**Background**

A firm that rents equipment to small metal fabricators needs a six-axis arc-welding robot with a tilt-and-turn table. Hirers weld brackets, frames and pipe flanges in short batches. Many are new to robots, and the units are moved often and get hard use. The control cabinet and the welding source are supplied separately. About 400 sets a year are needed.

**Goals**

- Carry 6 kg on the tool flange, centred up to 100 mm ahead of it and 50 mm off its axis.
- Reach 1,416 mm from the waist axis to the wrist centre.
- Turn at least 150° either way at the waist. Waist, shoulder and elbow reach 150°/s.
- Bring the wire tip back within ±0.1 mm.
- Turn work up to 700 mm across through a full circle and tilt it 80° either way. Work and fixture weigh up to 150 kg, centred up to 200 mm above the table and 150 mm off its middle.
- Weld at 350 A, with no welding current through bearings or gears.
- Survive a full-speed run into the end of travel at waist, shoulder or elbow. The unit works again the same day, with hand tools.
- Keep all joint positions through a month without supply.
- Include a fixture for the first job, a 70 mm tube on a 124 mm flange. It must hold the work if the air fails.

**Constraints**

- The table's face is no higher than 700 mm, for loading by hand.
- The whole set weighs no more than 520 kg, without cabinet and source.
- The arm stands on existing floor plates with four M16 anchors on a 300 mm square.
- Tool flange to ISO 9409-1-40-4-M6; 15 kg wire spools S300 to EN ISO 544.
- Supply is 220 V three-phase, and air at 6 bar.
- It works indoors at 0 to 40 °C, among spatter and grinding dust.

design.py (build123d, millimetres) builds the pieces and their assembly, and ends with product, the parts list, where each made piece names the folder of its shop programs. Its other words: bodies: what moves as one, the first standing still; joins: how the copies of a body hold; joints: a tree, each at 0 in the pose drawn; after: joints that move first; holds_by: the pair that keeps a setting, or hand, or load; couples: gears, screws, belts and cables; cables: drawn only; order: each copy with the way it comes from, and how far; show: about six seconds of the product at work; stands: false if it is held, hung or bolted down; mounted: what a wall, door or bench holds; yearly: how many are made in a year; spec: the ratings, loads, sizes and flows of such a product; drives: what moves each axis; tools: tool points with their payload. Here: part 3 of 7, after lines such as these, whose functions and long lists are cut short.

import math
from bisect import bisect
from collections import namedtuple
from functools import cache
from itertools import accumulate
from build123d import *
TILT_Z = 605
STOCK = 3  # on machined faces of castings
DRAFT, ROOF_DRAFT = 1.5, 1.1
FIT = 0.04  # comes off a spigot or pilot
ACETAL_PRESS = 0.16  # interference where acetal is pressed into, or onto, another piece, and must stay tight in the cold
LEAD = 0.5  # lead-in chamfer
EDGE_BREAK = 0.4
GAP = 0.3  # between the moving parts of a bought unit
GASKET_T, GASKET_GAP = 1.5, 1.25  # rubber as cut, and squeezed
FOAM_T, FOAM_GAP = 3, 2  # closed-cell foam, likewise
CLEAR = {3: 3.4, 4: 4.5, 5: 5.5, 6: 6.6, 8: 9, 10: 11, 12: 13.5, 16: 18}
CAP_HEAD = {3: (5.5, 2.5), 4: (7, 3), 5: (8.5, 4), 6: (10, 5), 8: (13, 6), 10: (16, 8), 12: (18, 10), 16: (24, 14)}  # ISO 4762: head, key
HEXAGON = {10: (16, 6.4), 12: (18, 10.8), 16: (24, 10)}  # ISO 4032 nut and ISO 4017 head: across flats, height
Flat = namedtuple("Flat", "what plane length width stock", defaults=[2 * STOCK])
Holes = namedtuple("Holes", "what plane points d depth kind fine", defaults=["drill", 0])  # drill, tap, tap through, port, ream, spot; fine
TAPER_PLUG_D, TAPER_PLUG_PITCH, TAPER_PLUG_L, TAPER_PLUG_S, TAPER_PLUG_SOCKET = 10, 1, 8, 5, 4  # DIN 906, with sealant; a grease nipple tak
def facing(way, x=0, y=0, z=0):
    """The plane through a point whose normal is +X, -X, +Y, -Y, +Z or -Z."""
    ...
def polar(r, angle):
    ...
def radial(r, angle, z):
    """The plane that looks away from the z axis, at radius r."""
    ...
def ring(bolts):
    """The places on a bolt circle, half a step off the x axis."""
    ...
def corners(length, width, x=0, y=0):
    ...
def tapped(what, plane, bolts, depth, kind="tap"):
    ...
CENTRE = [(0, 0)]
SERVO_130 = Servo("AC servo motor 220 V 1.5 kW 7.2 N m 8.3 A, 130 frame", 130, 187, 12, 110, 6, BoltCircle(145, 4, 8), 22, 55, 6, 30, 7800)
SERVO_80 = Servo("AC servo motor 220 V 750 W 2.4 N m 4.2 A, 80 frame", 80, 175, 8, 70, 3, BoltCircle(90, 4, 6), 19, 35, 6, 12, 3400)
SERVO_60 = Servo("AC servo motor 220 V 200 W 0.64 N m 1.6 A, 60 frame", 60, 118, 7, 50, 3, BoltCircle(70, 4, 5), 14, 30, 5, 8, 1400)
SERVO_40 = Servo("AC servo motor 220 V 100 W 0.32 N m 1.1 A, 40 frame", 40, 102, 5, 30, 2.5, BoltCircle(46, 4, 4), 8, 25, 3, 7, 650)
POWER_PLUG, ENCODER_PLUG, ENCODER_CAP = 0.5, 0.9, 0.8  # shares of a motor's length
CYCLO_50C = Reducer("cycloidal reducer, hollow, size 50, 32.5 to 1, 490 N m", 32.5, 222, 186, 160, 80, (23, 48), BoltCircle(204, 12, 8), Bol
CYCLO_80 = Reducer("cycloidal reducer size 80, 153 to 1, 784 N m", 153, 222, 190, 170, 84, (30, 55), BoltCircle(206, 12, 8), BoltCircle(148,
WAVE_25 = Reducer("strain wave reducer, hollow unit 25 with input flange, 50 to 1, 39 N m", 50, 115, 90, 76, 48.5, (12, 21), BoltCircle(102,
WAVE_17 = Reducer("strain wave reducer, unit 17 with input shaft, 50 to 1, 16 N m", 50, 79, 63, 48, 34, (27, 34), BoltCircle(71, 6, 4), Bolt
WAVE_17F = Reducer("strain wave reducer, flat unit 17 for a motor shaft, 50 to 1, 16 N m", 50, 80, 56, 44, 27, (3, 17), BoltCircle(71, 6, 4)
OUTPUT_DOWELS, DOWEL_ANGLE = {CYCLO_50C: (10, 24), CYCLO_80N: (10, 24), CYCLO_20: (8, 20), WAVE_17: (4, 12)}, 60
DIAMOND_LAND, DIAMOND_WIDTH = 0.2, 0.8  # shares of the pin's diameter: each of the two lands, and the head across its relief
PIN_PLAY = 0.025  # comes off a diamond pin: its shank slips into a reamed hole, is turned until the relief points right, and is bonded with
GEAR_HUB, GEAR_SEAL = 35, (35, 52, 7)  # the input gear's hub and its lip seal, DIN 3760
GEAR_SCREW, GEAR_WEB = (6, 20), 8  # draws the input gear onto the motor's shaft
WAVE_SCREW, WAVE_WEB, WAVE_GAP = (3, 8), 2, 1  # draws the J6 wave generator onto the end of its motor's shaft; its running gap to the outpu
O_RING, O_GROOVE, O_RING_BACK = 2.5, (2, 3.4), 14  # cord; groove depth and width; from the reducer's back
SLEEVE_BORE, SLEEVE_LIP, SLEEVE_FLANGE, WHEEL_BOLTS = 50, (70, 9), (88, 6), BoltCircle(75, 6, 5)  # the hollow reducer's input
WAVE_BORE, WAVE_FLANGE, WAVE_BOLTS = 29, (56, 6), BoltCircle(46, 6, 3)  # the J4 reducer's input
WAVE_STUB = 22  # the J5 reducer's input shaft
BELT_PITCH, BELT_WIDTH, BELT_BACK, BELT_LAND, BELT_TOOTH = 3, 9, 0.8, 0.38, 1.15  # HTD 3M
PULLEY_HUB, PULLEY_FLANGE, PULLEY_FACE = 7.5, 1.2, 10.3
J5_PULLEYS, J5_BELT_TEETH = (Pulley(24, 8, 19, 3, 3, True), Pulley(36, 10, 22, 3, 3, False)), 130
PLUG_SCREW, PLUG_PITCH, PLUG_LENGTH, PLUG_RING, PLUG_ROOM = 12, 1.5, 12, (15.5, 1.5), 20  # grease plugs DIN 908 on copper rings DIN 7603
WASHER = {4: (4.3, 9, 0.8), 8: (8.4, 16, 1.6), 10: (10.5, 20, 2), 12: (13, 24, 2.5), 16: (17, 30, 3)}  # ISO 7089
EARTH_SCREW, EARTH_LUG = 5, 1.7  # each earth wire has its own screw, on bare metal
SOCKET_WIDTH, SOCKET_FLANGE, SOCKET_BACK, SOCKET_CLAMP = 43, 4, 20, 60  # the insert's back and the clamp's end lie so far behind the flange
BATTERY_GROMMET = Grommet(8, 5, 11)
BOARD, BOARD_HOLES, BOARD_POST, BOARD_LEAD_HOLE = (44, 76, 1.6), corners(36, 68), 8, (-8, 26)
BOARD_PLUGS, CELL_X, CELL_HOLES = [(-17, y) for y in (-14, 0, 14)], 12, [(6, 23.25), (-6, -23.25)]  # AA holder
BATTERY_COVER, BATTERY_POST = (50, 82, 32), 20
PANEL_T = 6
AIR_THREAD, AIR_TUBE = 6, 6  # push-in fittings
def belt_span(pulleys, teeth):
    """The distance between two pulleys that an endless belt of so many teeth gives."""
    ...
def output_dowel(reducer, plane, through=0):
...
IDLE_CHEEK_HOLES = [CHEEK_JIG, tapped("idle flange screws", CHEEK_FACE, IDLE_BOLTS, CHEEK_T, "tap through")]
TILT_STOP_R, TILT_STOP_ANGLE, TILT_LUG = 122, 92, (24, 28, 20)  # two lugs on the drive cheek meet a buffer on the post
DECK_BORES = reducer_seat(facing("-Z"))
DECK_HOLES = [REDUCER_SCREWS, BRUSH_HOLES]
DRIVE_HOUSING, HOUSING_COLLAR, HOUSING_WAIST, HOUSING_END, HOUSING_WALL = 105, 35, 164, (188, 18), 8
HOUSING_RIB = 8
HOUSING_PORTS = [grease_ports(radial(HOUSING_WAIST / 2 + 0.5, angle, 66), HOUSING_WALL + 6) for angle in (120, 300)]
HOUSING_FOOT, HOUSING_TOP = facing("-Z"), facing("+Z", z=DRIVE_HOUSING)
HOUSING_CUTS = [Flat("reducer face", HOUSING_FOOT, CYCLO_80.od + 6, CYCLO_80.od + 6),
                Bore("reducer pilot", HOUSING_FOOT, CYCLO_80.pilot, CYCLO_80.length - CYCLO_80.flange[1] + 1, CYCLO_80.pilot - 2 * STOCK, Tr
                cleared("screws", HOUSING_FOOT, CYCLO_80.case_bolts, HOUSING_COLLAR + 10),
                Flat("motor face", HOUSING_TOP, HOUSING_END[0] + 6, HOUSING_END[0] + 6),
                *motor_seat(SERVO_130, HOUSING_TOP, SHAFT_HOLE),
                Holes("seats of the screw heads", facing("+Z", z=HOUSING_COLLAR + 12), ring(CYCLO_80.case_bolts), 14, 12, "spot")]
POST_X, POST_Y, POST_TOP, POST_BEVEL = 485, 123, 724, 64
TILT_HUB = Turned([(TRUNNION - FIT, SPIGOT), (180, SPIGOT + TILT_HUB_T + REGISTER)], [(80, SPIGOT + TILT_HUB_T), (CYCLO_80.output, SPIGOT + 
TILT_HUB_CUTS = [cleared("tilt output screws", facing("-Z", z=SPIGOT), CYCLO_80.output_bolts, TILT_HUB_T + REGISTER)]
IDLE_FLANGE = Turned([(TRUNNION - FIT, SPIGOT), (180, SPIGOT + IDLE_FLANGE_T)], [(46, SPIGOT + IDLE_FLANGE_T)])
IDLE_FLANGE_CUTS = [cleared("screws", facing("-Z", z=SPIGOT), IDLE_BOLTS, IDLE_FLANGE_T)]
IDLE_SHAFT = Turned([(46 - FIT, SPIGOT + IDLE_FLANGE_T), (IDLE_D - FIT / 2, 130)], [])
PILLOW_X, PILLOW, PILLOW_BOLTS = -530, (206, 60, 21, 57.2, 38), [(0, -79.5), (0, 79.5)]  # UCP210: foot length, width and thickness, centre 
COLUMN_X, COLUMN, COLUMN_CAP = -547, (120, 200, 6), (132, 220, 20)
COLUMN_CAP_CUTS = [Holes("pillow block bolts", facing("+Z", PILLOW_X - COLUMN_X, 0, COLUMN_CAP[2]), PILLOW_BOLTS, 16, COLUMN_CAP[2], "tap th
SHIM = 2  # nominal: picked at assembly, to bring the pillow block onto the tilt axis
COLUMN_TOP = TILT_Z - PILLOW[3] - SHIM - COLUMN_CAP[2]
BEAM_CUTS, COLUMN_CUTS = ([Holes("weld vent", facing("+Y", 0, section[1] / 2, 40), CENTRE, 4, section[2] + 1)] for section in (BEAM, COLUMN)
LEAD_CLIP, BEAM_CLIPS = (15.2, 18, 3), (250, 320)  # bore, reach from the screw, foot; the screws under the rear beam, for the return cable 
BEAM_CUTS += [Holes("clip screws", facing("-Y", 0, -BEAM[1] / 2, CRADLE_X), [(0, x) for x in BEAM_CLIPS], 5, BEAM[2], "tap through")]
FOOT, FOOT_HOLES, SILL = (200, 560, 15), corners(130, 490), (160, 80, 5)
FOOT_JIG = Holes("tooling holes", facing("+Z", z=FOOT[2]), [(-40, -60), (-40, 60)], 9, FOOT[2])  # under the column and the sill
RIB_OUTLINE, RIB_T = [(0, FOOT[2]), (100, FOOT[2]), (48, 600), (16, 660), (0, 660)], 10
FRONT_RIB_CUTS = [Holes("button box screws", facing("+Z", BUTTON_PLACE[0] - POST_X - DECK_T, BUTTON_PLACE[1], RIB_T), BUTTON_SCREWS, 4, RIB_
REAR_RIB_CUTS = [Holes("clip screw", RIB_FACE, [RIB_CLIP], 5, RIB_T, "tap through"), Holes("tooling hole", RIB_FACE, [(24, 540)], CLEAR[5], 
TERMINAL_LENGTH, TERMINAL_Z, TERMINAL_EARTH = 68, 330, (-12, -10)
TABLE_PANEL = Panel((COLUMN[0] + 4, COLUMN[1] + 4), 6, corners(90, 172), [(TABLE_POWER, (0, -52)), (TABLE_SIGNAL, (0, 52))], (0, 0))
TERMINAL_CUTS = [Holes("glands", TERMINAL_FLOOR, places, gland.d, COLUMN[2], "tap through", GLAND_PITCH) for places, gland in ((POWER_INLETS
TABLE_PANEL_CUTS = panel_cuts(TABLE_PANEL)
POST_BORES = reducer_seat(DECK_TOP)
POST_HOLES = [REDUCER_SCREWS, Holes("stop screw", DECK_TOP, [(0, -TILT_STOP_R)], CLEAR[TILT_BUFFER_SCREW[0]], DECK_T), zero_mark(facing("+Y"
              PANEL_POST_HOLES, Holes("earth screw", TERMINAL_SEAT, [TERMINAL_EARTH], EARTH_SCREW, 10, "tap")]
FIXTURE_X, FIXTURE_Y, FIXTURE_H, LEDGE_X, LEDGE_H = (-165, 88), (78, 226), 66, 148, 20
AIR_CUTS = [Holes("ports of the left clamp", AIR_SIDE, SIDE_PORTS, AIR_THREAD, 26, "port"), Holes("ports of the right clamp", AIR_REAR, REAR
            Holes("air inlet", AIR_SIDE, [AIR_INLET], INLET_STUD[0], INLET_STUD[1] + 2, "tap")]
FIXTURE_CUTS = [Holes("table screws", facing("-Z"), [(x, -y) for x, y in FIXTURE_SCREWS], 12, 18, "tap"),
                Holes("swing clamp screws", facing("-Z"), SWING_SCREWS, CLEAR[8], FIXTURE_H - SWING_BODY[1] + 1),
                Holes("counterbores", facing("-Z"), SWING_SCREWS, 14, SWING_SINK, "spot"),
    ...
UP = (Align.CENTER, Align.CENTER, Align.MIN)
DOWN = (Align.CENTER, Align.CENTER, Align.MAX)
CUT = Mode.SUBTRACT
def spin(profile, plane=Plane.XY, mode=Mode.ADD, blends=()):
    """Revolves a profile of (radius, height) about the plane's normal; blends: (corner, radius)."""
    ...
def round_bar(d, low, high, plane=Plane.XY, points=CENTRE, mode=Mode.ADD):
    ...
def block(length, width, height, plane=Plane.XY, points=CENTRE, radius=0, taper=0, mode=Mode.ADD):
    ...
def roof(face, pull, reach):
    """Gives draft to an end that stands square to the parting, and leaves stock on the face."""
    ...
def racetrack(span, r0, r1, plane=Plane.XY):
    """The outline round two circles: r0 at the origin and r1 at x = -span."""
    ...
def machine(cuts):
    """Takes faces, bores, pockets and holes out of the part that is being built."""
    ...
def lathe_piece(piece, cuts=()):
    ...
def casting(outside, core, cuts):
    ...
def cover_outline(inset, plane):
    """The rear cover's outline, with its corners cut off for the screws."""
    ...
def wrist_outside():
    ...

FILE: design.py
@cache
def wrist_core():
    r, (y0, y1) = WRIST_R - BARREL_WALL, BARREL_ROOM
    with BuildPart() as core:
        spin([(0, -BARREL - 2 * STOCK), (HUB_BORE / 2 - 2, -BARREL - 2 * STOCK), (HUB_BORE / 2 - 2, y0), (r, y0), (r, y1), (0, y1)], facing("+Y"), blends=[(3, 4), (4, 4)])
        round_bar(NOSE_BORE - 4, -NOSE_X, 2 * STOCK, NOSE_FACE)
    return core.part


def make_wrist_body():
    return casting(wrist_outside(), wrist_core(), [*WRIST_CUTS, WRIST_MARK, *SCALE_RIVETS])


@cache
def housing_outside():
    r, waist, (end, lip), top = CYCLO_80.od / 2, HOUSING_WAIST / 2, HOUSING_END, DRIVE_HOUSING + 2 * STOCK
    low, high = HOUSING_COLLAR - 3, top - lip
    with BuildPart() as ribs:  # two along the pull and two in the parting
        for way in ("+X", "-X"):
            block(HOUSING_RIB + 4, high - low, r, facing(way, z=(low + high) / 2), taper=ROOF_DRAFT)
            block(2 * r, high - low, HOUSING_RIB / 2, facing(way, z=(low + high) / 2))
        spin([(0, low), (r - 2, low), (end / 2 - 2, high), (0, high)], mode=Mode.INTERSECT)
    with BuildPart() as housing:
        spin([(0, -2 * STOCK), (r, -2 * STOCK), (r, HOUSING_COLLAR - 1), (waist, HOUSING_COLLAR + 17), (waist, top - lip - 12), (end / 2, top - lip - 3), (end / 2, top), (0, top)], blends=[(3, 10), (4, 6), (5, 3)])
        add(ribs.part)
        for face in (HOUSING_FOOT, HOUSING_TOP):
            roof(face, "+X", r + 2)
    return housing.part


@cache
def housing_core():
    r, waist, top = CYCLO_80.pilot / 2 - STOCK, HOUSING_WAIST / 2 - HOUSING_WALL, DRIVE_HOUSING - 20
    with BuildPart() as core:
        spin([(0, -2 * STOCK), (r, -2 * STOCK), (r, 31), (waist, 44), (waist, top), (SHAFT_HOLE / 2, top), (SHAFT_HOLE / 2, DRIVE_HOUSING + 2 * STOCK), (0, DRIVE_HOUSING + 2 * STOCK)], blends=[(2, 4), (3, 10), (4, 6)])
    return core.part


def make_drive_housing():
    return casting(housing_outside(), housing_core(), HOUSING_CUTS + HOUSING_PORTS)


# ======== Turned pieces ========

def gear_outline(teeth, plane=Plane.XY):
    """Involute teeth of 20 degrees, the first on the x axis."""
    pitch, pressure = MODULE * teeth / 2, math.radians(20)
    base, root, tip = pitch * math.cos(pressure), pitch - 1.25 * MODULE, pitch + MODULE
    involute = lambda a: math.tan(a) - a
    half = lambda r: math.degrees((math.pi * MODULE / 2 - BACKLASH) / (2 * pitch) + involute(pressure) - involute(math.acos(min(base / r, 1))))
    foot = max(base, root + 0.4 * MODULE)
    with BuildSketch(plane) as outline:
        with BuildLine():
            for k in range(teeth):
                at = lambda r, side, spread=0: polar(r, 360 * k / teeth + side * (half(r) + spread))
                spread = math.degrees(0.12 * MODULE / root)
                for side in (-1, 1):
                    Line(at(root, side, spread), at(foot, side))
                    ThreePointArc(at(foot, side), at((foot + tip) / 2, side), at(tip, side))
                ThreePointArc(at(tip, -1), at(tip, 0), at(tip, 1))
                Line(at(root, 1, spread), polar(root, 360 * (k + 1) / teeth - half(root) - spread))
        make_face()
    return outline.sketch


def keyway(bore, key, low, high, play=0.0, mode=CUT):
    """A key or its way on the x side of a shaft."""
    block(bore / 2 + KEY_RISE * key + play, key, high - low, Plane.XY.offset(low), [((bore / 2 + KEY_RISE * key + play) / 2, 0)], mode=mode)


def make_waist_wheel():
    with BuildPart() as wheel:
        extrude(gear_outline(WHEEL_TEETH), WHEEL.outside[0][1], dir=(0, 0, 1))
        add(lathe_piece(WHEEL), mode=Mode.INTERSECT)
        machine(WHEEL_CUTS)
    return wheel.part


def make_waist_pinion():
    with BuildPart() as pinion:
        extrude(gear_outline(PINION_TEETH), PINION_FACE, dir=(0, 0, 1))
        round_bar(PINION.outside[1][0], PINION_FACE, PINION.outside[1][1])
        add(lathe_piece(PINION), mode=Mode.INTERSECT)
        keyway(SERVO_130.shaft, SERVO_130.key, 0, PINION.outside[1][1], 0.2)
        machine(PINION_CUTS)
    return pinion.part


def make_waist_tube():
    return lathe_piece(TUBE, TUBE_CUTS)


def make_tube_bush():
    return lathe_piece(TUBE_BUSH)


def make_stop_post():
    return lathe_piece(STOP_POST)


def make_lead_bush():
    return lathe_piece(LEAD_BUSH)


def make_coil_drum():
    return lathe_piece(COIL_DRUM, [DRUM_SLIT])


def make_dowel_bush():
    return lathe_piece(DOWEL_BUSH)


def make_roll_shaft():
    return lathe_piece(J4_SHAFT, J4_SHAFT_CUTS)


def make_root_flange():
    return lathe_piece(ROOT_FLANGE, [*ROOT_FLANGE_CUTS, ROOT_FLANGE_MARK])


def make_wrist_hub():
    return lathe_piece(HUB, HUB_CUTS)


def make_motor_adaptor():
    return lathe_piece(ADAPTOR, ADAPTOR_CUTS)


def make_tool_flange():
    return lathe_piece(TOOL_FLANGE, TOOL_FLANGE_CUTS)


def make_insulating_disc():
    return lathe_piece(DISC, DISC_CUTS)


def make_table_hub():
    return lathe_piece(TABLE_HUB, TABLE_HUB_CUTS)


def make_tilt_hub():
    return lathe_piece(TILT_HUB, TILT_HUB_CUTS)


def make_idle_flange():
    return lathe_piece(IDLE_FLANGE, IDLE_FLANGE_CUTS)


def make_idle_shaft():
    return lathe_piece(IDLE_SHAFT)


# ======== Sawn pieces ========

def round_tube(d, wall, length):
    with BuildPart() as tube:
        round_bar(d, 0, length)
        round_bar(d - 2 * wall, 0, length, mode=CUT)
    return tube.part


def make_lead_tube():
    return lathe_piece(LEAD_TUBE_ENDS)


def make_harness_mast():
    return lathe_piece(MAST)


def make_roll_spacer():
    return round_tube(*J4_SPACER)


def make_shaft_guard():
    return round_tube(*SHAFT_GUARD)


def box_section(section, length, cuts=()):
    width, height, wall = section
    with BuildPart() as tube:
        block(width, height, length, radius=1.5 * wall)
        block(width - 2 * wall, height - 2 * wall, length, radius=0.5 * wall, mode=CUT)
        machine(cuts)
    return tube.part


def make_cradle_beam():
    return box_section(BEAM, 2 * CRADLE_X, BEAM_CUTS)


def make_column():
    return box_section(COLUMN, COLUMN_TOP - FOOT[2], COLUMN_CUTS)


def make_terminal_box():
    return box_section(COLUMN, TERMINAL_LENGTH, TERMINAL_CUTS)


def make_junction_box():
    return box_section((*JUNCTION[:2], JUNCTION_WALL), JUNCTION_LENGTH, JUNCTION_CUTS)


SILL_START = COLUMN_X + COLUMN[0] / 2
SILL_LENGTH = POST_X + 2 * DECK_T - SILL_START


def make_sill():
    return box_section(SILL, SILL_LENGTH)


# ======== Laser-cut pieces: each has its outline, and what is drilled or bored after ========

def cut_outline(shape, radius=0, holes=(), slots=(), windows=()):
    """A rectangle (length, width) or polygon with rounded corners; holes: (diameter, places); slots: (length, width, places); windows: (length, width, corner radius, place)."""
    with BuildSketch() as outline:
        Rectangle(*shape) if isinstance(shape, tuple) else Polygon(*shape, align=None)
        if radius:
            fillet(outline.vertices(), radius)
        for d, places in holes:
            with Locations(*places):
                Circle(d / 2, mode=CUT)
        for length, width, places in slots:
            with Locations(*places):
                SlotOverall(length, width, mode=CUT)
        for length, width, corner, place in windows:
            with Locations(place):
                RectangleRounded(length, width, corner, mode=CUT)
    return outline.sketch


def bevelled(length, width, bevel, x=0):
    a, b = length / 2, width / 2
    return [(x + i * u, j * v) for i, j in ((1, 1), (-1, 1), (-1, -1), (1, -1)) for u, v in ((a, b - bevel), (a - bevel, b))[::i * j]]


def plate(outline, thickness, cuts=()):
    with BuildPart() as part:
        extrude(outline, thickness, dir=(0, 0, 1))
        machine(cuts)
    return part.part


def chamfered_plate(outline, thickness, cuts=(), inside=False):
    """A plate with the edges of its outline broken on both faces; inside: those of its openings too."""
    with BuildPart() as part:
        extrude(outline, thickness, dir=(0, 0, 1))
        chamfer([edge for face in part.faces().filter_by(Plane.XY) for edge in (face if inside else face.outer_wire()).edges()], EDGE_BREAK)
        machine(cuts)
    return part.part


def panel_outline(panel):
    way = board_seat(panel).from_local_coords((*BOARD_LEAD_HOLE, 0))
    return cut_outline(panel.size, 6, [(CLEAR[panel.screw], panel.screws), (BATTERY_GROMMET.hole, [(way.X, way.Y)])], windows=[(*socket_window(socket), 2, place) for socket, place in panel.sockets])


def make_connector_panel():
    return plate(panel_outline(BASE_PANEL), PANEL_T, PANEL_CUTS)


def make_table_panel():
    return plate(panel_outline(TABLE_PANEL), PANEL_T, TABLE_PANEL_CUTS)


def panel_gasket_outline():
    return cut_outline(BASE_PANEL.size, 6, [(CLEAR[BASE_PANEL.screw], BASE_PANEL.screws)], windows=[(*BOX_WINDOW, 10, (0, 0))])


def make_panel_gasket():
    return plate(panel_gasket_outline(), GASKET_T)


def terminal_gasket_outline():
    return cut_outline(TABLE_PANEL.size, 6, windows=[(COLUMN[0] - 2 * COLUMN[2] - 2, COLUMN[1] - 2 * COLUMN[2] - 2, 2, (0, 0))])


def make_terminal_gasket():
    return plate(terminal_gasket_outline(), FOAM_T)


def make_battery_board():
    return plate(cut_outline(BOARD[:2], 0, [(3.2, BOARD_HOLES), (2.6, [(CELL_X + x, y) for x, y in CELL_HOLES]), (BATTERY_GROMMET.hole, [BOARD_LEAD_HOLE])]), BOARD[2])


J4_PLATE_CUTS = [tapped("motor screws", facing("+Z", z=J4_PLATE[2]), SERVO_60.bolts, J4_PLATE[2], "tap through")]
J5_PLATE_CUTS = [tapped("motor screws", facing("+Z", z=J5_PLATE[2]), SERVO_40.bolts, J5_PLATE[2], "tap through")]


def roll_plate_outline():
    return cut_outline(bevelled(*J4_PLATE[:2], 13), 2, [(SERVO_60.pilot + 0.4, CENTRE)], [(8, CLEAR[4], J4_PLATE_SCREWS)])


def make_roll_motor_plate():
    return plate(roll_plate_outline(), J4_PLATE[2], J4_PLATE_CUTS)


def bend_plate_outline():
    return cut_outline(bevelled(*J5_PLATE[:2], 12, J5_WINDOW_X), 2, [(SERVO_40.pilot + 0.4, CENTRE)], [(8, CLEAR[4], J5_PLATE_SCREWS)])


def make_bend_motor_plate():
    return plate(bend_plate_outline(), J5_PLATE[2], J5_PLATE_CUTS)


def bush_plate_outline():
    return cut_outline(BUSH_PLATE, 6, [(BUSH_PLATE_BORE.cored, CENTRE), (BUSH_PLATE_HOLES.d, BUSH_POSTS)])


def make_bush_plate():
    return plate(bush_plate_outline(), BUSH_PLATE_T, [BUSH_PLATE_BORE])


def mast_flange_outline():
    return cut_outline(MAST_FLANGE, 8, [(MAST_PILOT, CENTRE), (CLEAR[MAST_SCREW[0]], MAST_SCREWS)])


def make_mast_flange():
    return plate(mast_flange_outline(), MAST_FLANGE_T)


def rear_gasket_outline():
    with BuildSketch() as outline:
        add(cut_outline((REAR_FLANGE[0] - 1, REAR_FLANGE[1] - 2), 8, [(CLEAR[5], COVER_SCREWS)]))
        add(cover_outline(1.5 + COVER_WALL, Plane.XY), mode=CUT)
    return outline.sketch


def make_rear_gasket():
    return plate(rear_gasket_outline(), GASKET_T)


def wrist_gasket_outline():
    with BuildSketch() as outline:
        add(racetrack(CHEEK_SPAN, WRIST_R - 0.5, TAIL_R - 0.5))
        add(racetrack(CHEEK_SPAN, WRIST_R - CHEEK_RIM, TAIL_R - CHEEK_RIM), mode=CUT)
        with Locations(*CAP_SCREWS):
            Circle(CLEAR[4] / 2, mode=CUT)
    return outline.sketch


def make_wrist_gasket():
    return plate(wrist_gasket_outline(), GASKET_T)


JUNCTION_LID = (JUNCTION[0] + 3, JUNCTION[1] + 3)


def junction_floor_outline():
    return cut_outline((JUNCTION[0] + 6, JUNCTION[1] + 6), 8, [(CLEAR[4], JUNCTION_POSTS), (CLEAR[3], STRIP_SCREWS), (CLEAR[EARTH_SCREW], [JUNCTION_EARTH]), (26, [JUNCTION_HOLE])])


def make_junction_floor():
    return plate(junction_floor_outline(), JUNCTION_T)


def junction_gasket_outline():
    return cut_outline(JUNCTION_LID, 3, windows=[(JUNCTION[0] - 4 * JUNCTION_WALL, JUNCTION[1] - 4 * JUNCTION_WALL, 2, (0, 0))])


def make_junction_gasket():
    return plate(junction_gasket_outline(), FOAM_T)


def junction_lid_outline():
    return cut_outline(JUNCTION_LID, 3, [(CLEAR[4], JUNCTION_POSTS)])


def make_junction_lid():
    return plate(junction_lid_outline(), JUNCTION_T)


def feeder_plate_outline():
    return cut_outline(FEEDER_PLATE[:2], 6)

def make_feeder_plate():
    return chamfered_plate(feeder_plate_outline(), FEEDER_PLATE[2], FEEDER_PLATE_CUTS)


def supply_bracket_outline():
    return cut_outline(SUPPLY_BRACKET, 8, [(CLEAR[6], SUPPLY_SCREWS), (FITTING_HOLE, [SUPPLY_HOLE])])


def make_supply_bracket():
    return plate(supply_bracket_outline(), BRACKET_T)


def holder_plate_outline():
    with BuildSketch() as outline:
        add(cut_outline([(0, -20), (HOLDER_ARM_X + HOLDER_T / 2, -20), (HOLDER_ARM_X + HOLDER_T / 2, 20), (0, 20)], 2))
        Circle(HOLDER_PLATE[0] / 2)
    return outline.sketch


def make_holder_plate():
    return plate(holder_plate_outline(), HOLDER_PLATE[1], HOLDER_PLATE_CUTS)


def holder_arm_outline():
    return cut_outline(HOLDER_OUTLINE[::-1], 3)


def make_holder_arm():
    return plate(holder_arm_outline(), HOLDER_T, HOLDER_ARM_CUTS)


def table_outline():
    with BuildSketch() as outline:
        Circle(TABLE_D / 2)
        with PolarLocations(sum(SLOT_ENDS) / 2, SLOTS):
            SlotCenterToCenter(SLOT_ENDS[1] - SLOT_ENDS[0], SLOT_WIDTH, mode=CUT)
        with Locations(TABLE_EYE[1]):
            Circle(TABLE_EYE[0] / 2, mode=CUT)
    return outline.sketch


def make_table():
    return chamfered_plate(table_outline(), TABLE_T, TABLE_CUTS, inside=True)


def gabled(half, low, high, bevel):
    return [(-half, low), (half, low), (half, high - bevel), (half - bevel, high), (bevel - half, high), (-half, high - bevel)]


def cheek_outline():
    return cut_outline(gabled(CRADLE_Y, *CRADLE_Z, CRADLE_BEVEL), 2, [(CHEEK_BORES[0].cored, CENTRE)])


def make_drive_cheek():
    return chamfered_plate(cheek_outline(), CHEEK_T, DRIVE_CHEEK_HOLES + CHEEK_BORES)


def make_idle_cheek():
    return chamfered_plate(cheek_outline(), CHEEK_T, IDLE_CHEEK_HOLES + CHEEK_BORES)


def tilt_lug_outline():
    return cut_outline(TILT_LUG[:2], 2)


def make_tilt_lug():
    return plate(tilt_lug_outline(), TILT_LUG[2])


def gusset_outline():
    return cut_outline([(0, 0), (GUSSET[0], 0), (GUSSET[0], 4), (4, GUSSET[1]), (0, GUSSET[1])])


def make_gusset():
    return plate(gusset_outline(), GUSSET_T)


def deck_outline():
    return cut_outline((DECK, DECK), 6, [(DECK_BORES[0].cored, CENTRE)])


def make_deck():
    return plate(deck_outline(), DECK_T, DECK_HOLES + DECK_BORES)


def post_outline():
    return cut_outline(gabled(POST_Y, FOOT[2] + SILL[1] - TILT_Z, POST_TOP - TILT_Z, POST_BEVEL), 2, [(POST_BORES[0].cored, CENTRE)])


def make_post():
    return chamfered_plate(post_outline(), DECK_T, POST_HOLES + POST_BORES)


def rib_outline():
    return cut_outline(RIB_OUTLINE)


def make_front_rib():
    return chamfered_plate(rib_outline(), RIB_T, FRONT_RIB_CUTS)


def make_rear_rib():
    return chamfered_plate(rib_outline(), RIB_T, REAR_RIB_CUTS)


def column_cap_outline():
    return cut_outline(COLUMN_CAP[:2], 6)


def make_column_cap():
    return chamfered_plate(column_cap_outline(), COLUMN_CAP[2], COLUMN_CAP_CUTS)


def shim_outline():
    return cut_outline((PILLOW[1], PILLOW[0]), 16, [(CLEAR[16], PILLOW_BOLTS)])


def make_shim():
    return plate(shim_outline(), SHIM)


def foot_outline():
    return cut_outline(FOOT[:2], 10, [(CLEAR[16], FOOT_HOLES)])


def make_foot():
    return chamfered_plate(foot_outline(), FOOT[2], [FOOT_JIG])


# ======== Bent pieces ========

def flange(outline, width, thickness, radius, edge):
    """Bends a wall up along the x axis of edge, with its outer face on that axis and the floor toward +y; outline is the wall as it stands."""
    with BuildSketch(Plane(edge.origin, edge.y_dir, edge.x_dir)) as bend:
        with Locations((radius + thickness, radius + thickness)):
            Circle(radius + thickness)
            Circle(radius, mode=CUT)
        Rectangle(radius + thickness, radius + thickness, align=Align.MIN, mode=Mode.INTERSECT)
    extrude(bend.sketch, width / 2, both=True)
    extrude(Plane(edge.origin, edge.x_dir, -edge.y_dir) * outline, thickness, dir=edge.y_dir)


def strip(width, low, high, holes=()):
    return cut_outline([(-width / 2, low), (width / 2, low), (width / 2, high), (-width / 2, high)], 0, holes)


BRACKET_BEND = BRACKET_T + BRACKET_R


def conduit_bracket_outlines():
    width, foot, height, *holes = CONDUIT_BRACKET
    return strip(width, BRACKET_BEND, foot, [(CLEAR[6], CONDUIT_SCREWS)]), strip(width, BRACKET_BEND, height, [(FITTING_HOLE, [(0, z) for z in holes])])


def spool_bracket_outlines():
    (width, foot, r), x, z = SPOOL_BRACKET, -SPOOL_AXIS[0], SPOOL_AXIS[1]
    with BuildSketch() as wall:
        Polygon((-width / 2, BRACKET_BEND), (width / 2, BRACKET_BEND), (width / 2, 40), (x + r, z - r), (x + r, z + r), (x - r, z + r), (-width / 2, 70), align=None)
        fillet(wall.vertices().filter_by_position(Axis.Y, z, 2 * z), r - 6)
        with Locations((x, z)):
            Circle(CLEAR[12] / 2, mode=CUT)
    return strip(width, BRACKET_BEND, foot, [(CLEAR[8], [(-u, -v) for u, v in SPOOL_SCREWS])]), wall.sketch


def liner_bracket_outlines():
    width, foot, height = LINER_BRACKET
    return strip(width, BRACKET_BEND, foot, [(CLEAR[6], LINER_SCREWS)]), strip(width, BRACKET_BEND, height, [(WIRE_GUIDE[0] + 0.2, [(0, LINER_SEAT.origin.Z)])])


def bracket(outlines, width, cuts=()):
    with BuildPart() as part:
        extrude(outlines[0], BRACKET_T, dir=(0, 0, 1))
        flange(outlines[1], width, BRACKET_T, BRACKET_R, Plane.XY)
        machine(cuts)
    return part.part


def make_conduit_bracket():
    return bracket(conduit_bracket_outlines(), CONDUIT_BRACKET[0])


def make_spool_bracket():
    return bracket(spool_bracket_outlines(), SPOOL_BRACKET[0], SPOOL_BRACKET_CUTS)


def make_liner_bracket():
    return bracket(liner_bracket_outlines(), LINER_BRACKET[0])


# ======== Milled pieces ========

def clamp_outline(near, far, bevel):
    """One half of the torch clamp, from y = near to y = far, with the torch on the origin."""
    w, back = CLAMP[0] / 2, far - math.copysign(bevel, far)
    points = [(-w, near), (w, near), (w, back), (w - bevel, far), (bevel - w, far), (-w, back)]
    with BuildSketch() as outline:
        Polygon(*points[::1 if far > 0 else -1], align=None)
        Circle(TORCH_SEAT / 2, mode=CUT)
    return outline.sketch


def torch_clamp_outline():
    return clamp_outline(-CLAMP_SLIT / 2, -CLAMP_BACK, 8)


def make_torch_clamp():
    return plate(torch_clamp_outline(), CLAMP[1], CLAMP_CUTS)


def clamp_cap_outline():
    return clamp_outline(CLAMP_SLIT / 2, CLAMP[2], 15)


def make_clamp_cap():
    return plate(clamp_cap_outline(), CLAMP[1], CLAMP_CAP_CUTS)


def coil_case_outline():
    (x, y), r = COIL_TAIL, COIL_CASE[0] / 2
    u, v = polar(r, COIL_EXIT - 3)
    with BuildSketch() as outline:
        with BuildLine():
            ThreePointArc((u, -v), (r, 0), (u, v))
            Polyline((u, v), (x, y), (x, -y), (u, -v))
        make_face()
        fillet(outline.vertices().group_by(Axis.X)[0], 3)
    return outline.sketch


def make_coil_case():
    return plate(coil_case_outline(), COIL_CASE[1], COIL_CASE_CUTS)


FIXTURE_WIDTH, FIXTURE_MID = FIXTURE_Y[1] - FIXTURE_Y[0], sum(FIXTURE_Y) / 2
FIXTURE_STEP = Flat("ledge", facing("+Z", FIXTURE_X[1] + 32.5, FIXTURE_MID, LEDGE_H), 65, FIXTURE_WIDTH + 4, FIXTURE_H - LEDGE_H)


def make_fixture():
    with BuildPart() as fixture:
        block(LEDGE_X - FIXTURE_X[0], FIXTURE_WIDTH, FIXTURE_H, points=[((LEDGE_X + FIXTURE_X[0]) / 2, FIXTURE_MID)])
        machine([FIXTURE_STEP, *FIXTURE_CUTS, *AIR_CUTS])
    return fixture.part


# ======== Bought pieces ========

def hexagon(across, low, high, plane=Plane.XY, mode=Mode.ADD):
    with BuildSketch(plane.offset(low)) as outline:
        RegularPolygon(across / 2, 6, major_radius=False)
    extrude(outline.sketch, high - low, dir=plane.z_dir, mode=mode)


def make_ring(bore, d, low, high):
    with BuildPart() as part:
        round_bar(d, low, high)
        round_bar(bore, low, high, mode=CUT)
    return part.part


def make_washer(d):
    bore, outside, thickness = WASHER[d]
    return make_ring(bore, outside, 0, thickness)


@cache
def make_screw(standard, d, length):
    with BuildPart() as screw:
        round_bar(d, -length, 0)
        if standard == "ISO4017":
            hexagon(HEXAGON[d][0], 0, HEXAGON[d][1])
        elif standard == "ISO4762":
            round_bar(CAP_HEAD[d][0], 0, d)
            hexagon(CAP_HEAD[d][1], 0.45 * d, d, mode=CUT)
        else:
            hexagon(d / 2, -0.4 * length, 0, mode=CUT)
    return screw.part


def make_nut(d):
    with BuildPart() as nut:
        hexagon(HEXAGON[d][0], 0, HEXAGON[d][1])
        round_bar(d, 0, HEXAGON[d][1], mode=CUT)
    return nut.part


def make_dowel(d, length):
    with BuildPart() as dowel:
        spin([(0, 0), (d / 2 - LEAD, 0), (d / 2, 1), (d / 2, length - 1), (d / 2 - LEAD, length), (0, length)])
    return dowel.part


def make_diamond_pin(d, length):
    """A round shank, and a head that bears only on two lands, at +y and -y."""
    land = DIAMOND_LAND * d / 2
    with BuildPart() as pin:
        add(make_dowel(d - PIN_PLAY, length))
        with BuildSketch(Plane.XY.offset(length / 2)) as relief:
            Polygon((DIAMOND_WIDTH * d / 2, 0), (land, -d / 2), (d, -d / 2), (d, d / 2), (land, d / 2), align=None)
            mirror(about=Plane.YZ)
        extrude(relief.sketch, length / 2, dir=(0, 0, 1), mode=CUT)
    return pin.part


def make_standoff(d, across, length, stud):
    with BuildPart() as post:
        hexagon(across, 0, length)
        round_bar(d, -stud, 0)
        round_bar(d, length - min(length - 1.5, 10), length, mode=CUT)
    return post.part


def servo_plug(servo, share):
    """The middle of a motor plug's outer face."""
    return Vector(servo.frame / 2 + servo.plug, 0, share * servo.length)


@cache
def make_servo_case(servo):
    """Stator, brake and encoder in their case, with a plug for power and brake and one for the encoder."""
    cap, screw = ENCODER_CAP * servo.length, servo.bolts.screw
    with BuildPart() as case:
        block(servo.frame, servo.frame, cap)
        round_bar(servo.bolts.pcd + 2 * screw, 0, cap, mode=Mode.INTERSECT)
        for x, y in ring(servo.bolts):  # room for a key along each corner
            block(4 * screw, 4 * screw, cap, Plane.XY.offset(servo.flange), [(x + math.copysign(screw, x), y + math.copysign(screw, y))], screw * 0.9, mode=CUT)
        for share in (0.16, 0.6):  # joints of the end shield and the brake
            with BuildSketch(Plane.XY.offset(share * servo.length)) as joint:
                Rectangle(servo.frame + 2, servo.frame + 2)
                Rectangle(servo.frame - 1.6, servo.frame - 1.6, mode=CUT)
            extrude(joint.sketch, 1, mode=CUT)
        spin([(0, cap), (0.45 * servo.frame, cap), (0.44 * servo.frame, servo.length), (0, servo.length)], blends=[(2, servo.frame / 16)])
        round_bar(servo.pilot - FIT, -servo.pilot_h, 0)
        for share in (POWER_PLUG, ENCODER_PLUG):
            block(min(0.35 * servo.frame, 28), min(0.35 * servo.frame, 28), servo.plug + 0.1 * servo.frame, facing("+X", 0.4 * servo.frame, 0, share * servo.length), radius=servo.frame / 16)
        if servo is SERVO_80:  # its encoder plug has a round elbow
            round_bar(26, 0, 44, Plane((servo.frame / 2 - 8, 0, 0.97 * servo.length), z_dir=(1, -0.7, 0)))
        round_bar(CLEAR[screw], 0, servo.flange, points=ring(servo.bolts), mode=CUT)
        round_bar(servo.shaft + 2 * GAP, -servo.pilot_h, cap, mode=CUT)
        round_bar(servo.frame / 2 + 2 * GAP, 0.2 * servo.length - GAP, 0.56 * servo.length + GAP, mode=CUT)
    return case.part


def shaft_holes(servo):
    """The tapped end of a shaft that carries a gear."""
    size = (WAVE_SCREW[0], 8) if servo is SERVO_40 else (GEAR_SCREW[0], 16)
    return [] if servo is SERVO_60 else [Holes("shaft end", facing("-Z", z=-servo.shaft_l), CENTRE, *size)]


@cache
def make_servo_rotor(servo):
    with BuildPart() as rotor:
        spin([(0, -servo.shaft_l), (servo.shaft / 2 - LEAD, -servo.shaft_l), (servo.shaft / 2 - FIT / 4, LEAD - servo.shaft_l), (servo.shaft / 2 - FIT / 4, ENCODER_CAP * servo.length - GAP), (0, ENCODER_CAP * servo.length - GAP)])
        round_bar(servo.frame / 2, 0.2 * servo.length, 0.56 * servo.length)
        keyway(servo.shaft, servo.key - FIT, 2 - servo.shaft_l, -0.35 * servo.shaft_l, mode=Mode.ADD)
        for hole in shaft_holes(servo):
            round_bar(hole.d, -hole.depth, 0, hole.plane, mode=CUT)
    return rotor.part


def is_cycloidal(reducer):
    return reducer.name.startswith("cycloidal")


def output_holes(reducer):
    return tapped("output", facing("-Z"), reducer.output_bolts, 2 * reducer.output_bolts.screw)


def output_web(reducer):
    """The wall that closes a solid reducer's output; that of a cycloidal one holds the grease plug."""
    return PLUG_LENGTH if is_cycloidal(reducer) else 8 if reducer is WAVE_17F else 9


PLUG_HOLE = Holes("grease plug", facing("-Z"), CENTRE, PLUG_SCREW, PLUG_LENGTH, "tap through", PLUG_PITCH)


@cache
def make_reducer_case(reducer):
    """The ring of pins or the circular spline, with the output bearing's outer ring and the lip seal."""
    (z0, z1), r, big = reducer.flange, reducer.pilot / 2 - FIT / 2, is_cycloidal(reducer)
    low, high = 6 if big else 3, reducer.length
    front = [(r - LEAD, low), (r, low + LEAD), (r, z0)] if z0 > low else []
    back = [(r, z1), (r, high - LEAD), (r - LEAD, high)] if z1 < high else []
    with BuildPart() as case:
        spin([(reducer.output / 2 + GAP, low), *front, (reducer.od / 2, z0), (reducer.od / 2, z1), *back, (reducer.output / 2 + GAP, high)])
        round_bar(CLEAR[reducer.case_bolts.screw], z0, z1, points=ring(reducer.case_bolts), mode=CUT)
        if big:
            add(make_ring(reducer.pilot - 2 * O_GROOVE[0], reducer.pilot + 2, high - O_RING_BACK - O_GROOVE[1] / 2, high - O_RING_BACK + O_GROOVE[1] / 2), mode=CUT)
        else:
            add(make_ring(reducer.bore + 2 * GAP, reducer.output + 1, high - 6, high))
        if reducer is WAVE_17F:
            round_bar(7.5, z0, z0 + 4.5, points=ring(reducer.case_bolts), mode=CUT)
    return case.part


@cache
def make_reducer_output(reducer):
    high = reducer.length - (0 if is_cycloidal(reducer) else 6 + GAP)
    with BuildPart() as output:
        spin([(0, 0), (reducer.output / 2 - LEAD, 0), (reducer.output / 2 - FIT / 2, LEAD), (reducer.output / 2 - FIT / 2, high), (0, high)])
        round_bar(reducer.bore + 2 * GAP, 0 if reducer in (CYCLO_50C, WAVE_25) else output_web(reducer), high, mode=CUT)
        if reducer is CYCLO_50C:
            round_bar(SLEEVE_LIP[0] + 2 * GAP, 0, SLEEVE_LIP[1] + GAP, mode=CUT)
        elif is_cycloidal(reducer):
            machine([PLUG_HOLE])
        elif reducer is WAVE_17F:  # room for the head of the wave generator's screw
            round_bar(CAP_HEAD[WAVE_SCREW[0]][0] + 2 * WAVE_GAP, output_web(reducer) - WAVE_SCREW[0], high, mode=CUT)
        if reducer is CYCLO_80:
            round_bar(TURN_DOWEL[0], 0, TURN_DOWEL_SINK, points=TURN_DOWELS, mode=CUT)
        holes = output_holes(reducer)
        round_bar(holes.d, 0, holes.depth, points=holes.points, mode=CUT)
        if reducer in OUTPUT_DOWELS:
            dowel = output_dowel(reducer, Plane.XY)
            round_bar(dowel.d, 0, dowel.depth, points=dowel.points, mode=CUT)
    return output.part


@cache
def make_input_gear(servo, motor_face):
    """A reducer's input, keyed for the motor's shaft; motor_face: how far the motor's flange lies from the output face."""
    top, shaft_end = motor_face - servo.pilot_h - 1.5, motor_face - servo.shaft_l
    with BuildPart() as gear:
        spin([(0, PLUG_LENGTH + GAP), (GEAR_HUB / 2, PLUG_LENGTH + GAP), (GEAR_HUB / 2, top - LEAD), (GEAR_HUB / 2 - LEAD, top), (0, top)])
        round_bar(servo.shaft, shaft_end, top, mode=CUT)
        keyway(servo.shaft, servo.key, shaft_end, top, 0.2)
        round_bar(CLEAR[GEAR_SCREW[0]], 0, shaft_end, mode=CUT)
        round_bar(11, 0, shaft_end - GEAR_WEB, mode=CUT)
    return gear.part


SLEEVE_TOP = CYCLO_50C.length + 1 + SLEEVE_FLANGE[1]
SLEEVE_HOLES = tapped("wheel", facing("+Z", z=SLEEVE_TOP), WHEEL_BOLTS, SLEEVE_FLANGE[1])
WAVE_HOLES = tapped("shaft", facing("+Z", z=WAVE_25.length + WAVE_FLANGE[1]), WAVE_BOLTS, 5.5)


def make_waist_input():
    with BuildPart() as sleeve:
        round_bar(CYCLO_50C.bore - FIT, 4, SLEEVE_TOP + 8)
        round_bar(SLEEVE_LIP[0], 4, SLEEVE_LIP[1])
        round_bar(SLEEVE_FLANGE[0], CYCLO_50C.length + GAP, SLEEVE_TOP)
        round_bar(SLEEVE_BORE, 0, SLEEVE_TOP + 8, mode=CUT)
        round_bar(SLEEVE_HOLES.d, -SLEEVE_HOLES.depth - 1, 0, SLEEVE_HOLES.plane, SLEEVE_HOLES.points, CUT)
    return sleeve.part


def make_roll_input():
    with BuildPart() as shaft:
        round_bar(WAVE_25.bore, 1, WAVE_25.length + 1)
        round_bar(WAVE_FLANGE[0] - FIT, WAVE_25.length + GAP, WAVE_25.length + WAVE_FLANGE[1])
        round_bar(WAVE_BORE, 0, WAVE_25.length + WAVE_FLANGE[1], mode=CUT)
        round_bar(WAVE_HOLES.d, -WAVE_HOLES.depth, 0, WAVE_HOLES.plane, WAVE_HOLES.points, CUT)
    return shaft.part


def make_bend_input():
    start = J5_PULLEY_Y - J5_OUTPUT
    with BuildPart() as shaft:
        round_bar(WAVE_17.bore - FIT / 2, output_web(WAVE_17) + GAP, start + WAVE_STUB - 2)
        keyway(WAVE_17.bore, J5_PULLEYS[1].key - FIT, start + 1, start + WAVE_STUB - 4, mode=Mode.ADD)
    return shaft.part


def make_twist_input():
    shaft_end = J6_OUTPUT - J6_MOTOR_X - SERVO_40.shaft_l
    with BuildPart() as hub:
        round_bar(WAVE_17F.bore, shaft_end - WAVE_WEB, WAVE_17F.length)
        round_bar(SERVO_40.shaft, shaft_end, WAVE_17F.length, mode=CUT)
        keyway(SERVO_40.shaft, SERVO_40.key, shaft_end, WAVE_17F.length, 0.2)
        round_bar(CLEAR[WAVE_SCREW[0]], 0, shaft_end, mode=CUT)
    return hub.part


def groove_of(spigot):
    """The bore of the O-ring that sits in a groove round a spigot."""
    return spigot - 2 * O_GROOVE[0]


@cache
def make_o_ring(bore):
    with BuildPart() as seal:
        Torus((bore + O_RING) / 2, O_RING / 2)
    return seal.part


@cache
def make_lip_seal(size):
    bore, d, width = size
    r, lip = d / 2 + 0.1, bore / 2 - 0.2
    with BuildPart() as seal:
        spin([(lip + 1, 0), (r, 0), (r, width), (r - 2, width), (r - 2, 2), (lip + 2.4, 2), (lip + 2.4, width - 1), (lip + 0.8, width - 1), (lip, width - 2.5)])
    return seal.part


def make_grommet(size):
    hole, bore, collar = (d / 2 for d in size)
    with BuildPart() as grommet:
        spin([(bore, -6), (hole - 0.5, -6), (hole + 0.1, -5), (hole + 0.1, 0), (collar, 0), (collar, 3), (bore, 3)], blends=[(5, 1.5)])
    return grommet.part


GRIP_COLLAR = 3


def make_grip(size):
    r, collar = size.hole / 2, size.collar / 2
    with BuildPart() as grip:
        spin([(0, -size.length), (r - 0.5, -size.length), (r + size.squeeze, 3 - size.length), (r + size.squeeze, 0), (collar, 0), (collar, GRIP_COLLAR), (0, GRIP_COLLAR)])
        for x, y, d in size.leads:
            round_bar(d, -size.length, GRIP_COLLAR, points=[(x, y)], mode=CUT)
    return grip.part


def rubber_plug(hole, length, leads=()):
    """Pushed in flush, toward -z."""
    with BuildPart() as plug:
        spin([(0, -length), (hole / 2 - 0.5, -length), (hole / 2 + 0.2, 1 - length), (hole / 2 + 0.2, 0), (0, 0)])
        for x, y, d in leads:
            round_bar(d, -length, 0, points=[(x, y)], mode=CUT)
    return plug.part


def make_lead_grip():
    return rubber_plug(*LEAD_GRIP, [(x, y, WRIST_POWER if y < 0 else WRIST_SIGNAL) for x, y in corners(LEAD_PITCH, LEAD_PITCH)])


def make_tooling_plug():
    return rubber_plug(*TOOLING_PLUG)


def make_bearing_ring(size, outer):
    bore, d, width = size
    middle, play = (bore + d) / 2, 0.05 * outer
    with BuildPart() as part:
        add(make_ring(middle + 2 * play, d, 0, width) if outer else make_ring(bore, middle, 0, width))
        with Locations((0, 0, width / 2)):  # the row of balls, which holds one ring to the other
            Torus(middle / 2, (d - bore) / 7 + play, mode=CUT if outer else Mode.ADD)
    return part.part


def make_wave_washer(bearing, fitted, width, strip_t):
    """3 high when free; drawn 0.2 into the ring that it presses on."""
    d = bearing[1] - 0.6
    wave = [(d * (k / 5 - 0.5), (fitted + 0.2 - strip_t) * (k % 2)) for k in range(6)]
    with BuildPart() as washer:
        with BuildSketch(Plane.XZ) as edge:
            Polygon(*wave, *[(x, z + strip_t) for x, z in wave[::-1]], align=None)
        extrude(edge.sketch, d, both=True)
        add(make_ring(d - 2 * width, d, 0, 2 * fitted), mode=Mode.INTERSECT)
    return washer.part


def pitch_radius(pulley):
    return pulley.teeth * BELT_PITCH / (2 * math.pi)


BELT_MID = PULLEY_HUB + PULLEY_FLANGE + PULLEY_FACE / 2


def set_screw_seat(pulley):
    """Where the set screw's tip bears, on the key or on the shaft."""
    return pulley.bore / 2 + KEY_RISE * pulley.key

def make_pulley(pulley):
    r, top = pitch_radius(pulley) - BELT_LAND, PULLEY_HUB + 2 * PULLEY_FLANGE + PULLEY_FACE
    with BuildPart() as wheel:
        with BuildSketch(Plane.XY.offset(PULLEY_HUB)) as teeth:
            Circle(r)
            with PolarLocations(r - 0.3, pulley.teeth):
                Circle(0.98, mode=CUT)
        extrude(teeth.sketch, top - PULLEY_HUB)
        for low in (PULLEY_HUB, top - PULLEY_FLANGE) if pulley.flanged else ():
            round_bar(2 * r + 4.5, low, low + PULLEY_FLANGE)
        round_bar(pulley.hub, 0, PULLEY_HUB)
        round_bar(pulley.bore + FIT, 0, top, mode=CUT)
        if pulley.key:
            keyway(pulley.bore, pulley.key, 0, top, 0.2)
        round_bar(pulley.set_screw, 0, pulley.hub, facing("+X", z=PULLEY_HUB / 2), mode=CUT)
    return wheel.part


def make_belt(pulleys, teeth):
    """Round the driven pulley at the origin and the motor's at -x."""
    span, (small, large) = belt_span(pulleys, teeth), map(pitch_radius, pulleys)
    lean = math.asin((large - small) / span)
    with BuildPart() as belt:
        with BuildSketch() as loop:
            add(racetrack(span, large + BELT_BACK, small + BELT_BACK))
            add(racetrack(span, large - BELT_LAND, small - BELT_LAND), mode=CUT)
            runs = [Vector(-k * BELT_PITCH, large - BELT_LAND - 0.2).rotate(Axis.Z, math.degrees(lean)) for k in range(4, int(span / BELT_PITCH) - 2)]
            with Locations(*[(p.X, way * p.Y) for p in runs for way in (1, -1)]):
                Circle(BELT_TOOTH - 0.2)
        extrude(loop.sketch, BELT_WIDTH / 2, both=True)
    return belt.part


def make_buffer(size, bore):
    d, height = size
    with BuildPart() as buffer:
        spin([(bore / 2, 0), (d / 2, 0), (d / 2, height), (bore / 2, height)], blends=[(2, 2)])
    return buffer.part


def make_taper_plug():
    with BuildPart() as plug:
        with Locations((0, 0, -TAPER_PLUG_L / 2)):  # the thread tapers 1:16
            Cone(TAPER_PLUG_D / 2 - TAPER_PLUG_L / 64, TAPER_PLUG_D / 2 + TAPER_PLUG_L / 64, TAPER_PLUG_L)
        chamfer(plug.edges().group_by(Axis.Z)[0] + plug.edges().group_by(Axis.Z)[-1], 0.6 * TAPER_PLUG_PITCH)
        with BuildSketch():
            RegularPolygon(TAPER_PLUG_S / 2, 6, major_radius=False)
        extrude(amount=-TAPER_PLUG_SOCKET, mode=Mode.SUBTRACT)
    return plug.part


@cache
def make_grease_plug():
    with BuildPart() as plug:
        round_bar(PLUG_SCREW, -PLUG_LENGTH, 0)
        round_bar(17, 0, 3)
        hexagon(6, -4, 3, mode=CUT)
    return plug.part


LUG_END = (15.75, 0, 2.4)


def make_earth_lug():
    barrel = facing("+X", *LUG_END)
    with BuildPart() as lug:
        round_bar(8.5, 0, EARTH_LUG)
        block(10, 4.6, EARTH_LUG, points=[(5, 0)])
        round_bar(2 * LUG_END[2] - 0.2, -7, 0, barrel)
        round_bar(3.1, -6, 0, barrel, mode=CUT)
        round_bar(5.3, 0, EARTH_LUG, mode=CUT)
    return lug.part


GLAND_NUT, GUIDE_NUT = (18, 5), (22, 5)


def make_gland(size):
    dome, r = 0.64 * size.top, 0.48 * size.across
    with BuildPart() as gland:
        round_bar(size.d, -size.thread, 6)
        hexagon(size.across, 0, 5)
        hexagon(size.across, 6, dome)
        spin([(0, dome), (r, dome), (r, size.top), (0, size.top)], blends=[(2, 3)])
        for x, y, d in size.leads:
            round_bar(d, -size.thread, size.top, points=[(x, y)], mode=CUT)
    return gland.part


def make_wire_guide():
    """A trumpet takes the wire from either side of the spool; the liner plugs into its nose."""
    (d, length, mouth), seat = WIRE_GUIDE, -BRACKET_T
    with BuildPart() as guide:
        spin([(1, seat + 2), (12, seat - 14), (14, seat - 14), (14, seat), (d / 2, seat), (d / 2, seat + length), (6.5, seat + length), (6.5, mouth),
              (AIR_TUBE / 2 + 0.1, mouth), (AIR_TUBE / 2 + 0.1, mouth - 15), (1, mouth - 15)], blends=[(0, 6)])
    return guide.part


def make_lock_nut(d, across, height):
    with BuildPart() as nut:
        hexagon(across, 0, height)
        round_bar(d, 0, height, mode=CUT)
    return nut.part


def make_socket(size):
    """The hood's lever closes over its two pegs."""
    (length, width), (columns, rows), shell, back = socket_window(size), size.pins, size.length - 20, facing("-Z")
    with BuildPart() as socket:
        block(size.length, SOCKET_WIDTH, SOCKET_FLANGE, radius=3)
        block(shell, SOCKET_WIDTH - 2, 27, radius=4)
        round_bar(6, -shell / 2 - 5, shell / 2 + 5, facing("+X", z=16))
        block(length - 1, width - 1, SOCKET_BACK, back, radius=2)
        block(length - 1, width - 1, 20, Plane.XY.offset(10), radius=2, mode=CUT)
        with Locations(Plane.XY.offset(10)), GridLocations((length - 8) / columns, (width - 6) / rows, columns, rows):
            Cylinder(1, 12, align=UP)
        if size.leads:
            block(30, width - 1, SOCKET_CLAMP, back, radius=2)
            block(32, width - 5, SOCKET_CLAMP - SOCKET_BACK - 10, back.offset(SOCKET_BACK), mode=CUT)
        for x, y, d in size.leads:
            round_bar(d, -SOCKET_CLAMP, -SOCKET_BACK, points=[(x, y)], mode=CUT)
        round_bar(CLEAR[4], 0, SOCKET_FLANGE, points=socket_screws(size), mode=CUT)
    return socket.part


def make_wrist_socket():
    length, width, height = WRIST_SOCKET
    with BuildPart() as socket:
        block(length, width, height, radius=1)
        block(10, 2 * WRIST_SOCKET_SCREWS[1][1] + 8, 3, radius=3)
        block(1, width + 2, 1, Plane.XY.offset(height - 1), mode=CUT)  # where the plugs part
        round_bar(CLEAR[3], 0, 3, points=WRIST_SOCKET_SCREWS, mode=CUT)
    return socket.part


def make_hub_socket():
    """The ribbons are clamped in its outer end, and the motor's plugs latch in its inner end."""
    r, length = (HUB_SOCKET[0] + ACETAL_PRESS) / 2, HUB_SOCKET[1]
    with BuildPart() as socket:
        spin([(0, 0), (r, 0), (r, length - 1), (r - LEAD, length), (0, length)])
    return socket.part


BATTERY_TOP = BOARD_POST + BOARD[2] + BATTERY_POST


def make_battery_cover():
    width, length, height = BATTERY_COVER
    with BuildPart() as cover:
        block(width, length, height, radius=4)
        fillet(cover.edges().group_by(Axis.Z)[-1], 2)
        block(width - 4, length - 4, BATTERY_TOP, radius=2, mode=CUT)
        round_bar(CLEAR[3], BATTERY_TOP, height, points=BOARD_HOLES, mode=CUT)
    return cover.part


LEAD_CLIP_MID = LEAD_CLIP[0] / 2 + 1.5


def make_lead_clip():
    bore, reach, foot = LEAD_CLIP
    eye = facing("+Y", reach, 0, LEAD_CLIP_MID)
    with BuildPart() as clip:
        block(reach + 7, 12, foot, points=[(reach / 2 - 3.5, 0)])
        round_bar(2 * LEAD_CLIP_MID - 0.2, -6, 6, eye)
        round_bar(bore, -6, 6, eye, mode=CUT)
        round_bar(CLEAR[5], 0, foot, mode=CUT)
    return clip.part


@cache
def make_conduit_fitting():
    with BuildPart() as fitting:
        hexagon(FITTING[0] - 4, 0, 7)
        round_bar(FITTING[0] - 2, 7, FITTING[1])
        round_bar(FITTING_THREAD[0], -FITTING_THREAD[1], 0)
        round_bar(FITTING_BORE, -FITTING_THREAD[1], 8, mode=CUT)
        round_bar(CONDUIT_D + 0.6, 8, FITTING[1], mode=CUT)
    return fitting.part


CLIP_HEIGHT, CLIP_REACH, CLIP_FOOT = 30, 50, 4


@cache
def make_conduit_clip():
    bore = facing("+Y", -CLIP_REACH, 0, CLIP_HEIGHT)
    with BuildPart() as clip:
        round_bar(22, 0, 11)
        block(CLIP_REACH, 18, 11, points=[(-CLIP_REACH / 2, 0)])
        round_bar(CONDUIT_D + 10, -9, 9, bore)
        round_bar(CONDUIT_D + 2, -12, 12, bore, mode=CUT)
        round_bar(11, CLIP_FOOT, 11, mode=CUT)
        round_bar(CLEAR[6], 0, CLIP_FOOT, mode=CUT)
    return clip.part


PLUG_GRIP = (30, 90)


def make_welding_plug():
    """Dinse 35-50, with its cable's end on the origin."""
    d, length = PLUG_GRIP
    with BuildPart() as plug:
        spin([(0, 0), (11, 0), (d / 2, 35), (d / 2, length), (6.5, length), (6.5, length + 25), (0, length + 25)], facing("+X", z=d / 2))
    return plug.part


GAS_GRIP, CONTROL_GRIP = 18, 26


def make_gas_coupling():
    with BuildPart() as coupling:
        spin([(2, 0), (6, 0), (6, 18), (GAS_GRIP / 2, 18), (GAS_GRIP / 2, 44), (3, 44), (3, 26), (2, 26)], facing("+X", z=GAS_GRIP / 2))
    return coupling.part


def make_feeder_plug():
    with BuildPart() as plug:
        spin([(0, 0), (7, 0), (11, 22), (11, 44), (CONTROL_GRIP / 2, 44), (CONTROL_GRIP / 2, 60), (10, 60), (10, 50), (0, 50)], facing("+X", z=CONTROL_GRIP / 2))
    return plug.part


def make_terminal_strip():
    (length, width, height), channel = STRIP, 7
    side = (width - channel) / 2
    with BuildPart() as terminals:
        block(length, width, 4, points=[(0, STRIP_SCREWS[0][1])])
        for way, pitch, columns in ((-1, 5, 12), (1, 4, 14)):  # power, signals
            y = STRIP_SCREWS[0][1] + way * (channel + side) / 2
            block(length, side, height, points=[(0, y)])
            with Locations((0, y, height)), GridLocations(pitch, 5, columns, 2):
                Cylinder(1.3, 2, align=DOWN, mode=CUT)
        round_bar(CLEAR[3], 0, 4, points=STRIP_SCREWS, mode=CUT)
    return terminals.part


def make_mark(r0, r1, width, angle, ticks, rivets=()):
    """A thin plate on a barrel, from radius r0 to r1 along z, with its lines."""
    with BuildPart() as mark:
        with BuildSketch(Plane.XZ) as edge:
            Polygon((r0, 0), (r0 + MARK_T, 0), (r1 + MARK_T, width), (r1, width), align=None)
        revolve(edge.sketch, Axis.Z, angle)
        with PolarLocations(max(r0, r1) + 0.7, ticks, angle / ticks / 2, angle):
            Box(1, 0.5, width / (1 if ticks == 1 else 2), align=UP, mode=CUT)
        for turn in rivets:
            round_bar(SCALE_RIVET[0] + 0.2, -1, 1, radial(r0, turn, width / 2), mode=CUT)
    return mark.part


def make_scale_rivet():
    d, length = SCALE_RIVET
    with BuildPart() as rivet:
        spin([(0, -length), (d / 2 - 0.2, -length), (d / 2, 0.6 - length), (d / 2, 0), (0.9 * d, 0), (0.9 * d, 1.3), (0, 1.3)], blends=[(5, 1.2)])
    return rivet.part


def feeder_shell(door):
    length, width, height = FEEDER
    top, front = FEEDER_FOOT + height, facing("+X", -length / 2)
    with BuildPart() as shell:
        extrude(front * cut_outline(gabled(width / 2, FEEDER_FOOT, top, FEEDER_BEVEL), 4), length, dir=(1, 0, 0))
        extrude(front.offset(3) * cut_outline(gabled(width / 2 - 3, FEEDER_FOOT + 3, top - 3, FEEDER_BEVEL - 2), 2), length - 6, dir=(1, 0, 0), mode=CUT)
        opening = [(FEEDER_SPLIT, top + 1), (FEEDER_SPLIT, 162), (70, 162), (84, 140), (84, 56), (width, 56), (width, top + 1)]
        extrude(front.offset(-1) * cut_outline(opening), length + 2, dir=(1, 0, 0), mode=Mode.INTERSECT if door else CUT)
        hinge = facing("+X", 0, FEEDER_SPLIT, top + 1)
        for k in range(5):  # knuckles
            own = k % 2 == door
            round_bar(8 if own else 8.4, 44 * k - 110 + 0.2 * own, 44 * k - 66 - 0.2 * own, hinge, mode=Mode.ADD if own else CUT)
        round_bar(3.1 if door else 3, -108, 108, hinge, mode=CUT if door else Mode.ADD)
        if door:
            block(40, 3, 16, Plane.XY.offset(50), [(0, width / 2 - 4.5)])  # latch
    return shell.part


FEED_ROLLS, FEED_WALL = corners(50, 31), FEEDER_OUTLET[0] - 14
FEED_FACE = facing("+Y", 15, FEED_WALL, FEEDER_OUTLET[1])


def make_feeder_case():
    length, width, height = FEEDER
    with BuildPart() as case:
        add(feeder_shell(False))
        block(*FEEDER_PLATE[:2], FEEDER_FOOT, radius=6)
        round_bar(CLEAR[6], 0, FEEDER_FOOT, points=FEEDER_SCREWS, mode=CUT)
        block(length - 4, 4, 150, Plane.XY.offset(FEEDER_FOOT), [(0, FEED_WALL - 2)])  # the wall that carries the drive
        round_bar(12, -1, 5, FEED_FACE.offset(-4), FEED_ROLLS, CUT)
        outlet = facing("+X", length / 2, *FEEDER_OUTLET)
        spin([(0, -2), (26, -2), (26, 10), (23, 14), (23, 28), (0, 28)], outlet)
        round_bar(14, -2, 14, facing("-X", -length / 2, *FEEDER_OUTLET))
        for d, y, z in SUPPLY:
            round_bar(d + 8, -2, 16, facing("-X", -length / 2, y, z))
        round_bar(5, -4, 1, facing("+X", length / 2), [(14 + 11 * i, 26 + 11 * j) for i in range(6) for j in range(5)], CUT)
        block(44, 6, 5, facing("-Y", y=1 - width / 2), [(x, z) for x in (-80, 0, 80) for z in (40, 56, 72, 148, 164, 180)], 2)  # louvres
    return case.part


def make_feeder_door():
    return feeder_shell(True)


def make_feed_drive():
    """The geared motor behind the wall, and its four grooved rolls in front."""
    with BuildPart() as feed:
        block(84, 84, 44, facing("-Y", 15, FEED_WALL - 4, FEEDER_OUTLET[1] - 10), radius=10)
        round_bar(64, 0, 110, facing("-X", -20, FEED_WALL - 40, FEEDER_OUTLET[1] - 40))
        for place in FEED_ROLLS:
            spin([(0, -5), (6, -5), (6, 0), (12, 0), (12, 8), (15, 8), (15, 13.4), (14.4, 14), (15, 14.6), (15, 20), (6, 20), (6, 24), (0, 24)], Plane(FEED_FACE.location * Pos(*place)))
    return feed.part


SPOOL_END = SPOOL_GAP + SPOOL[1]
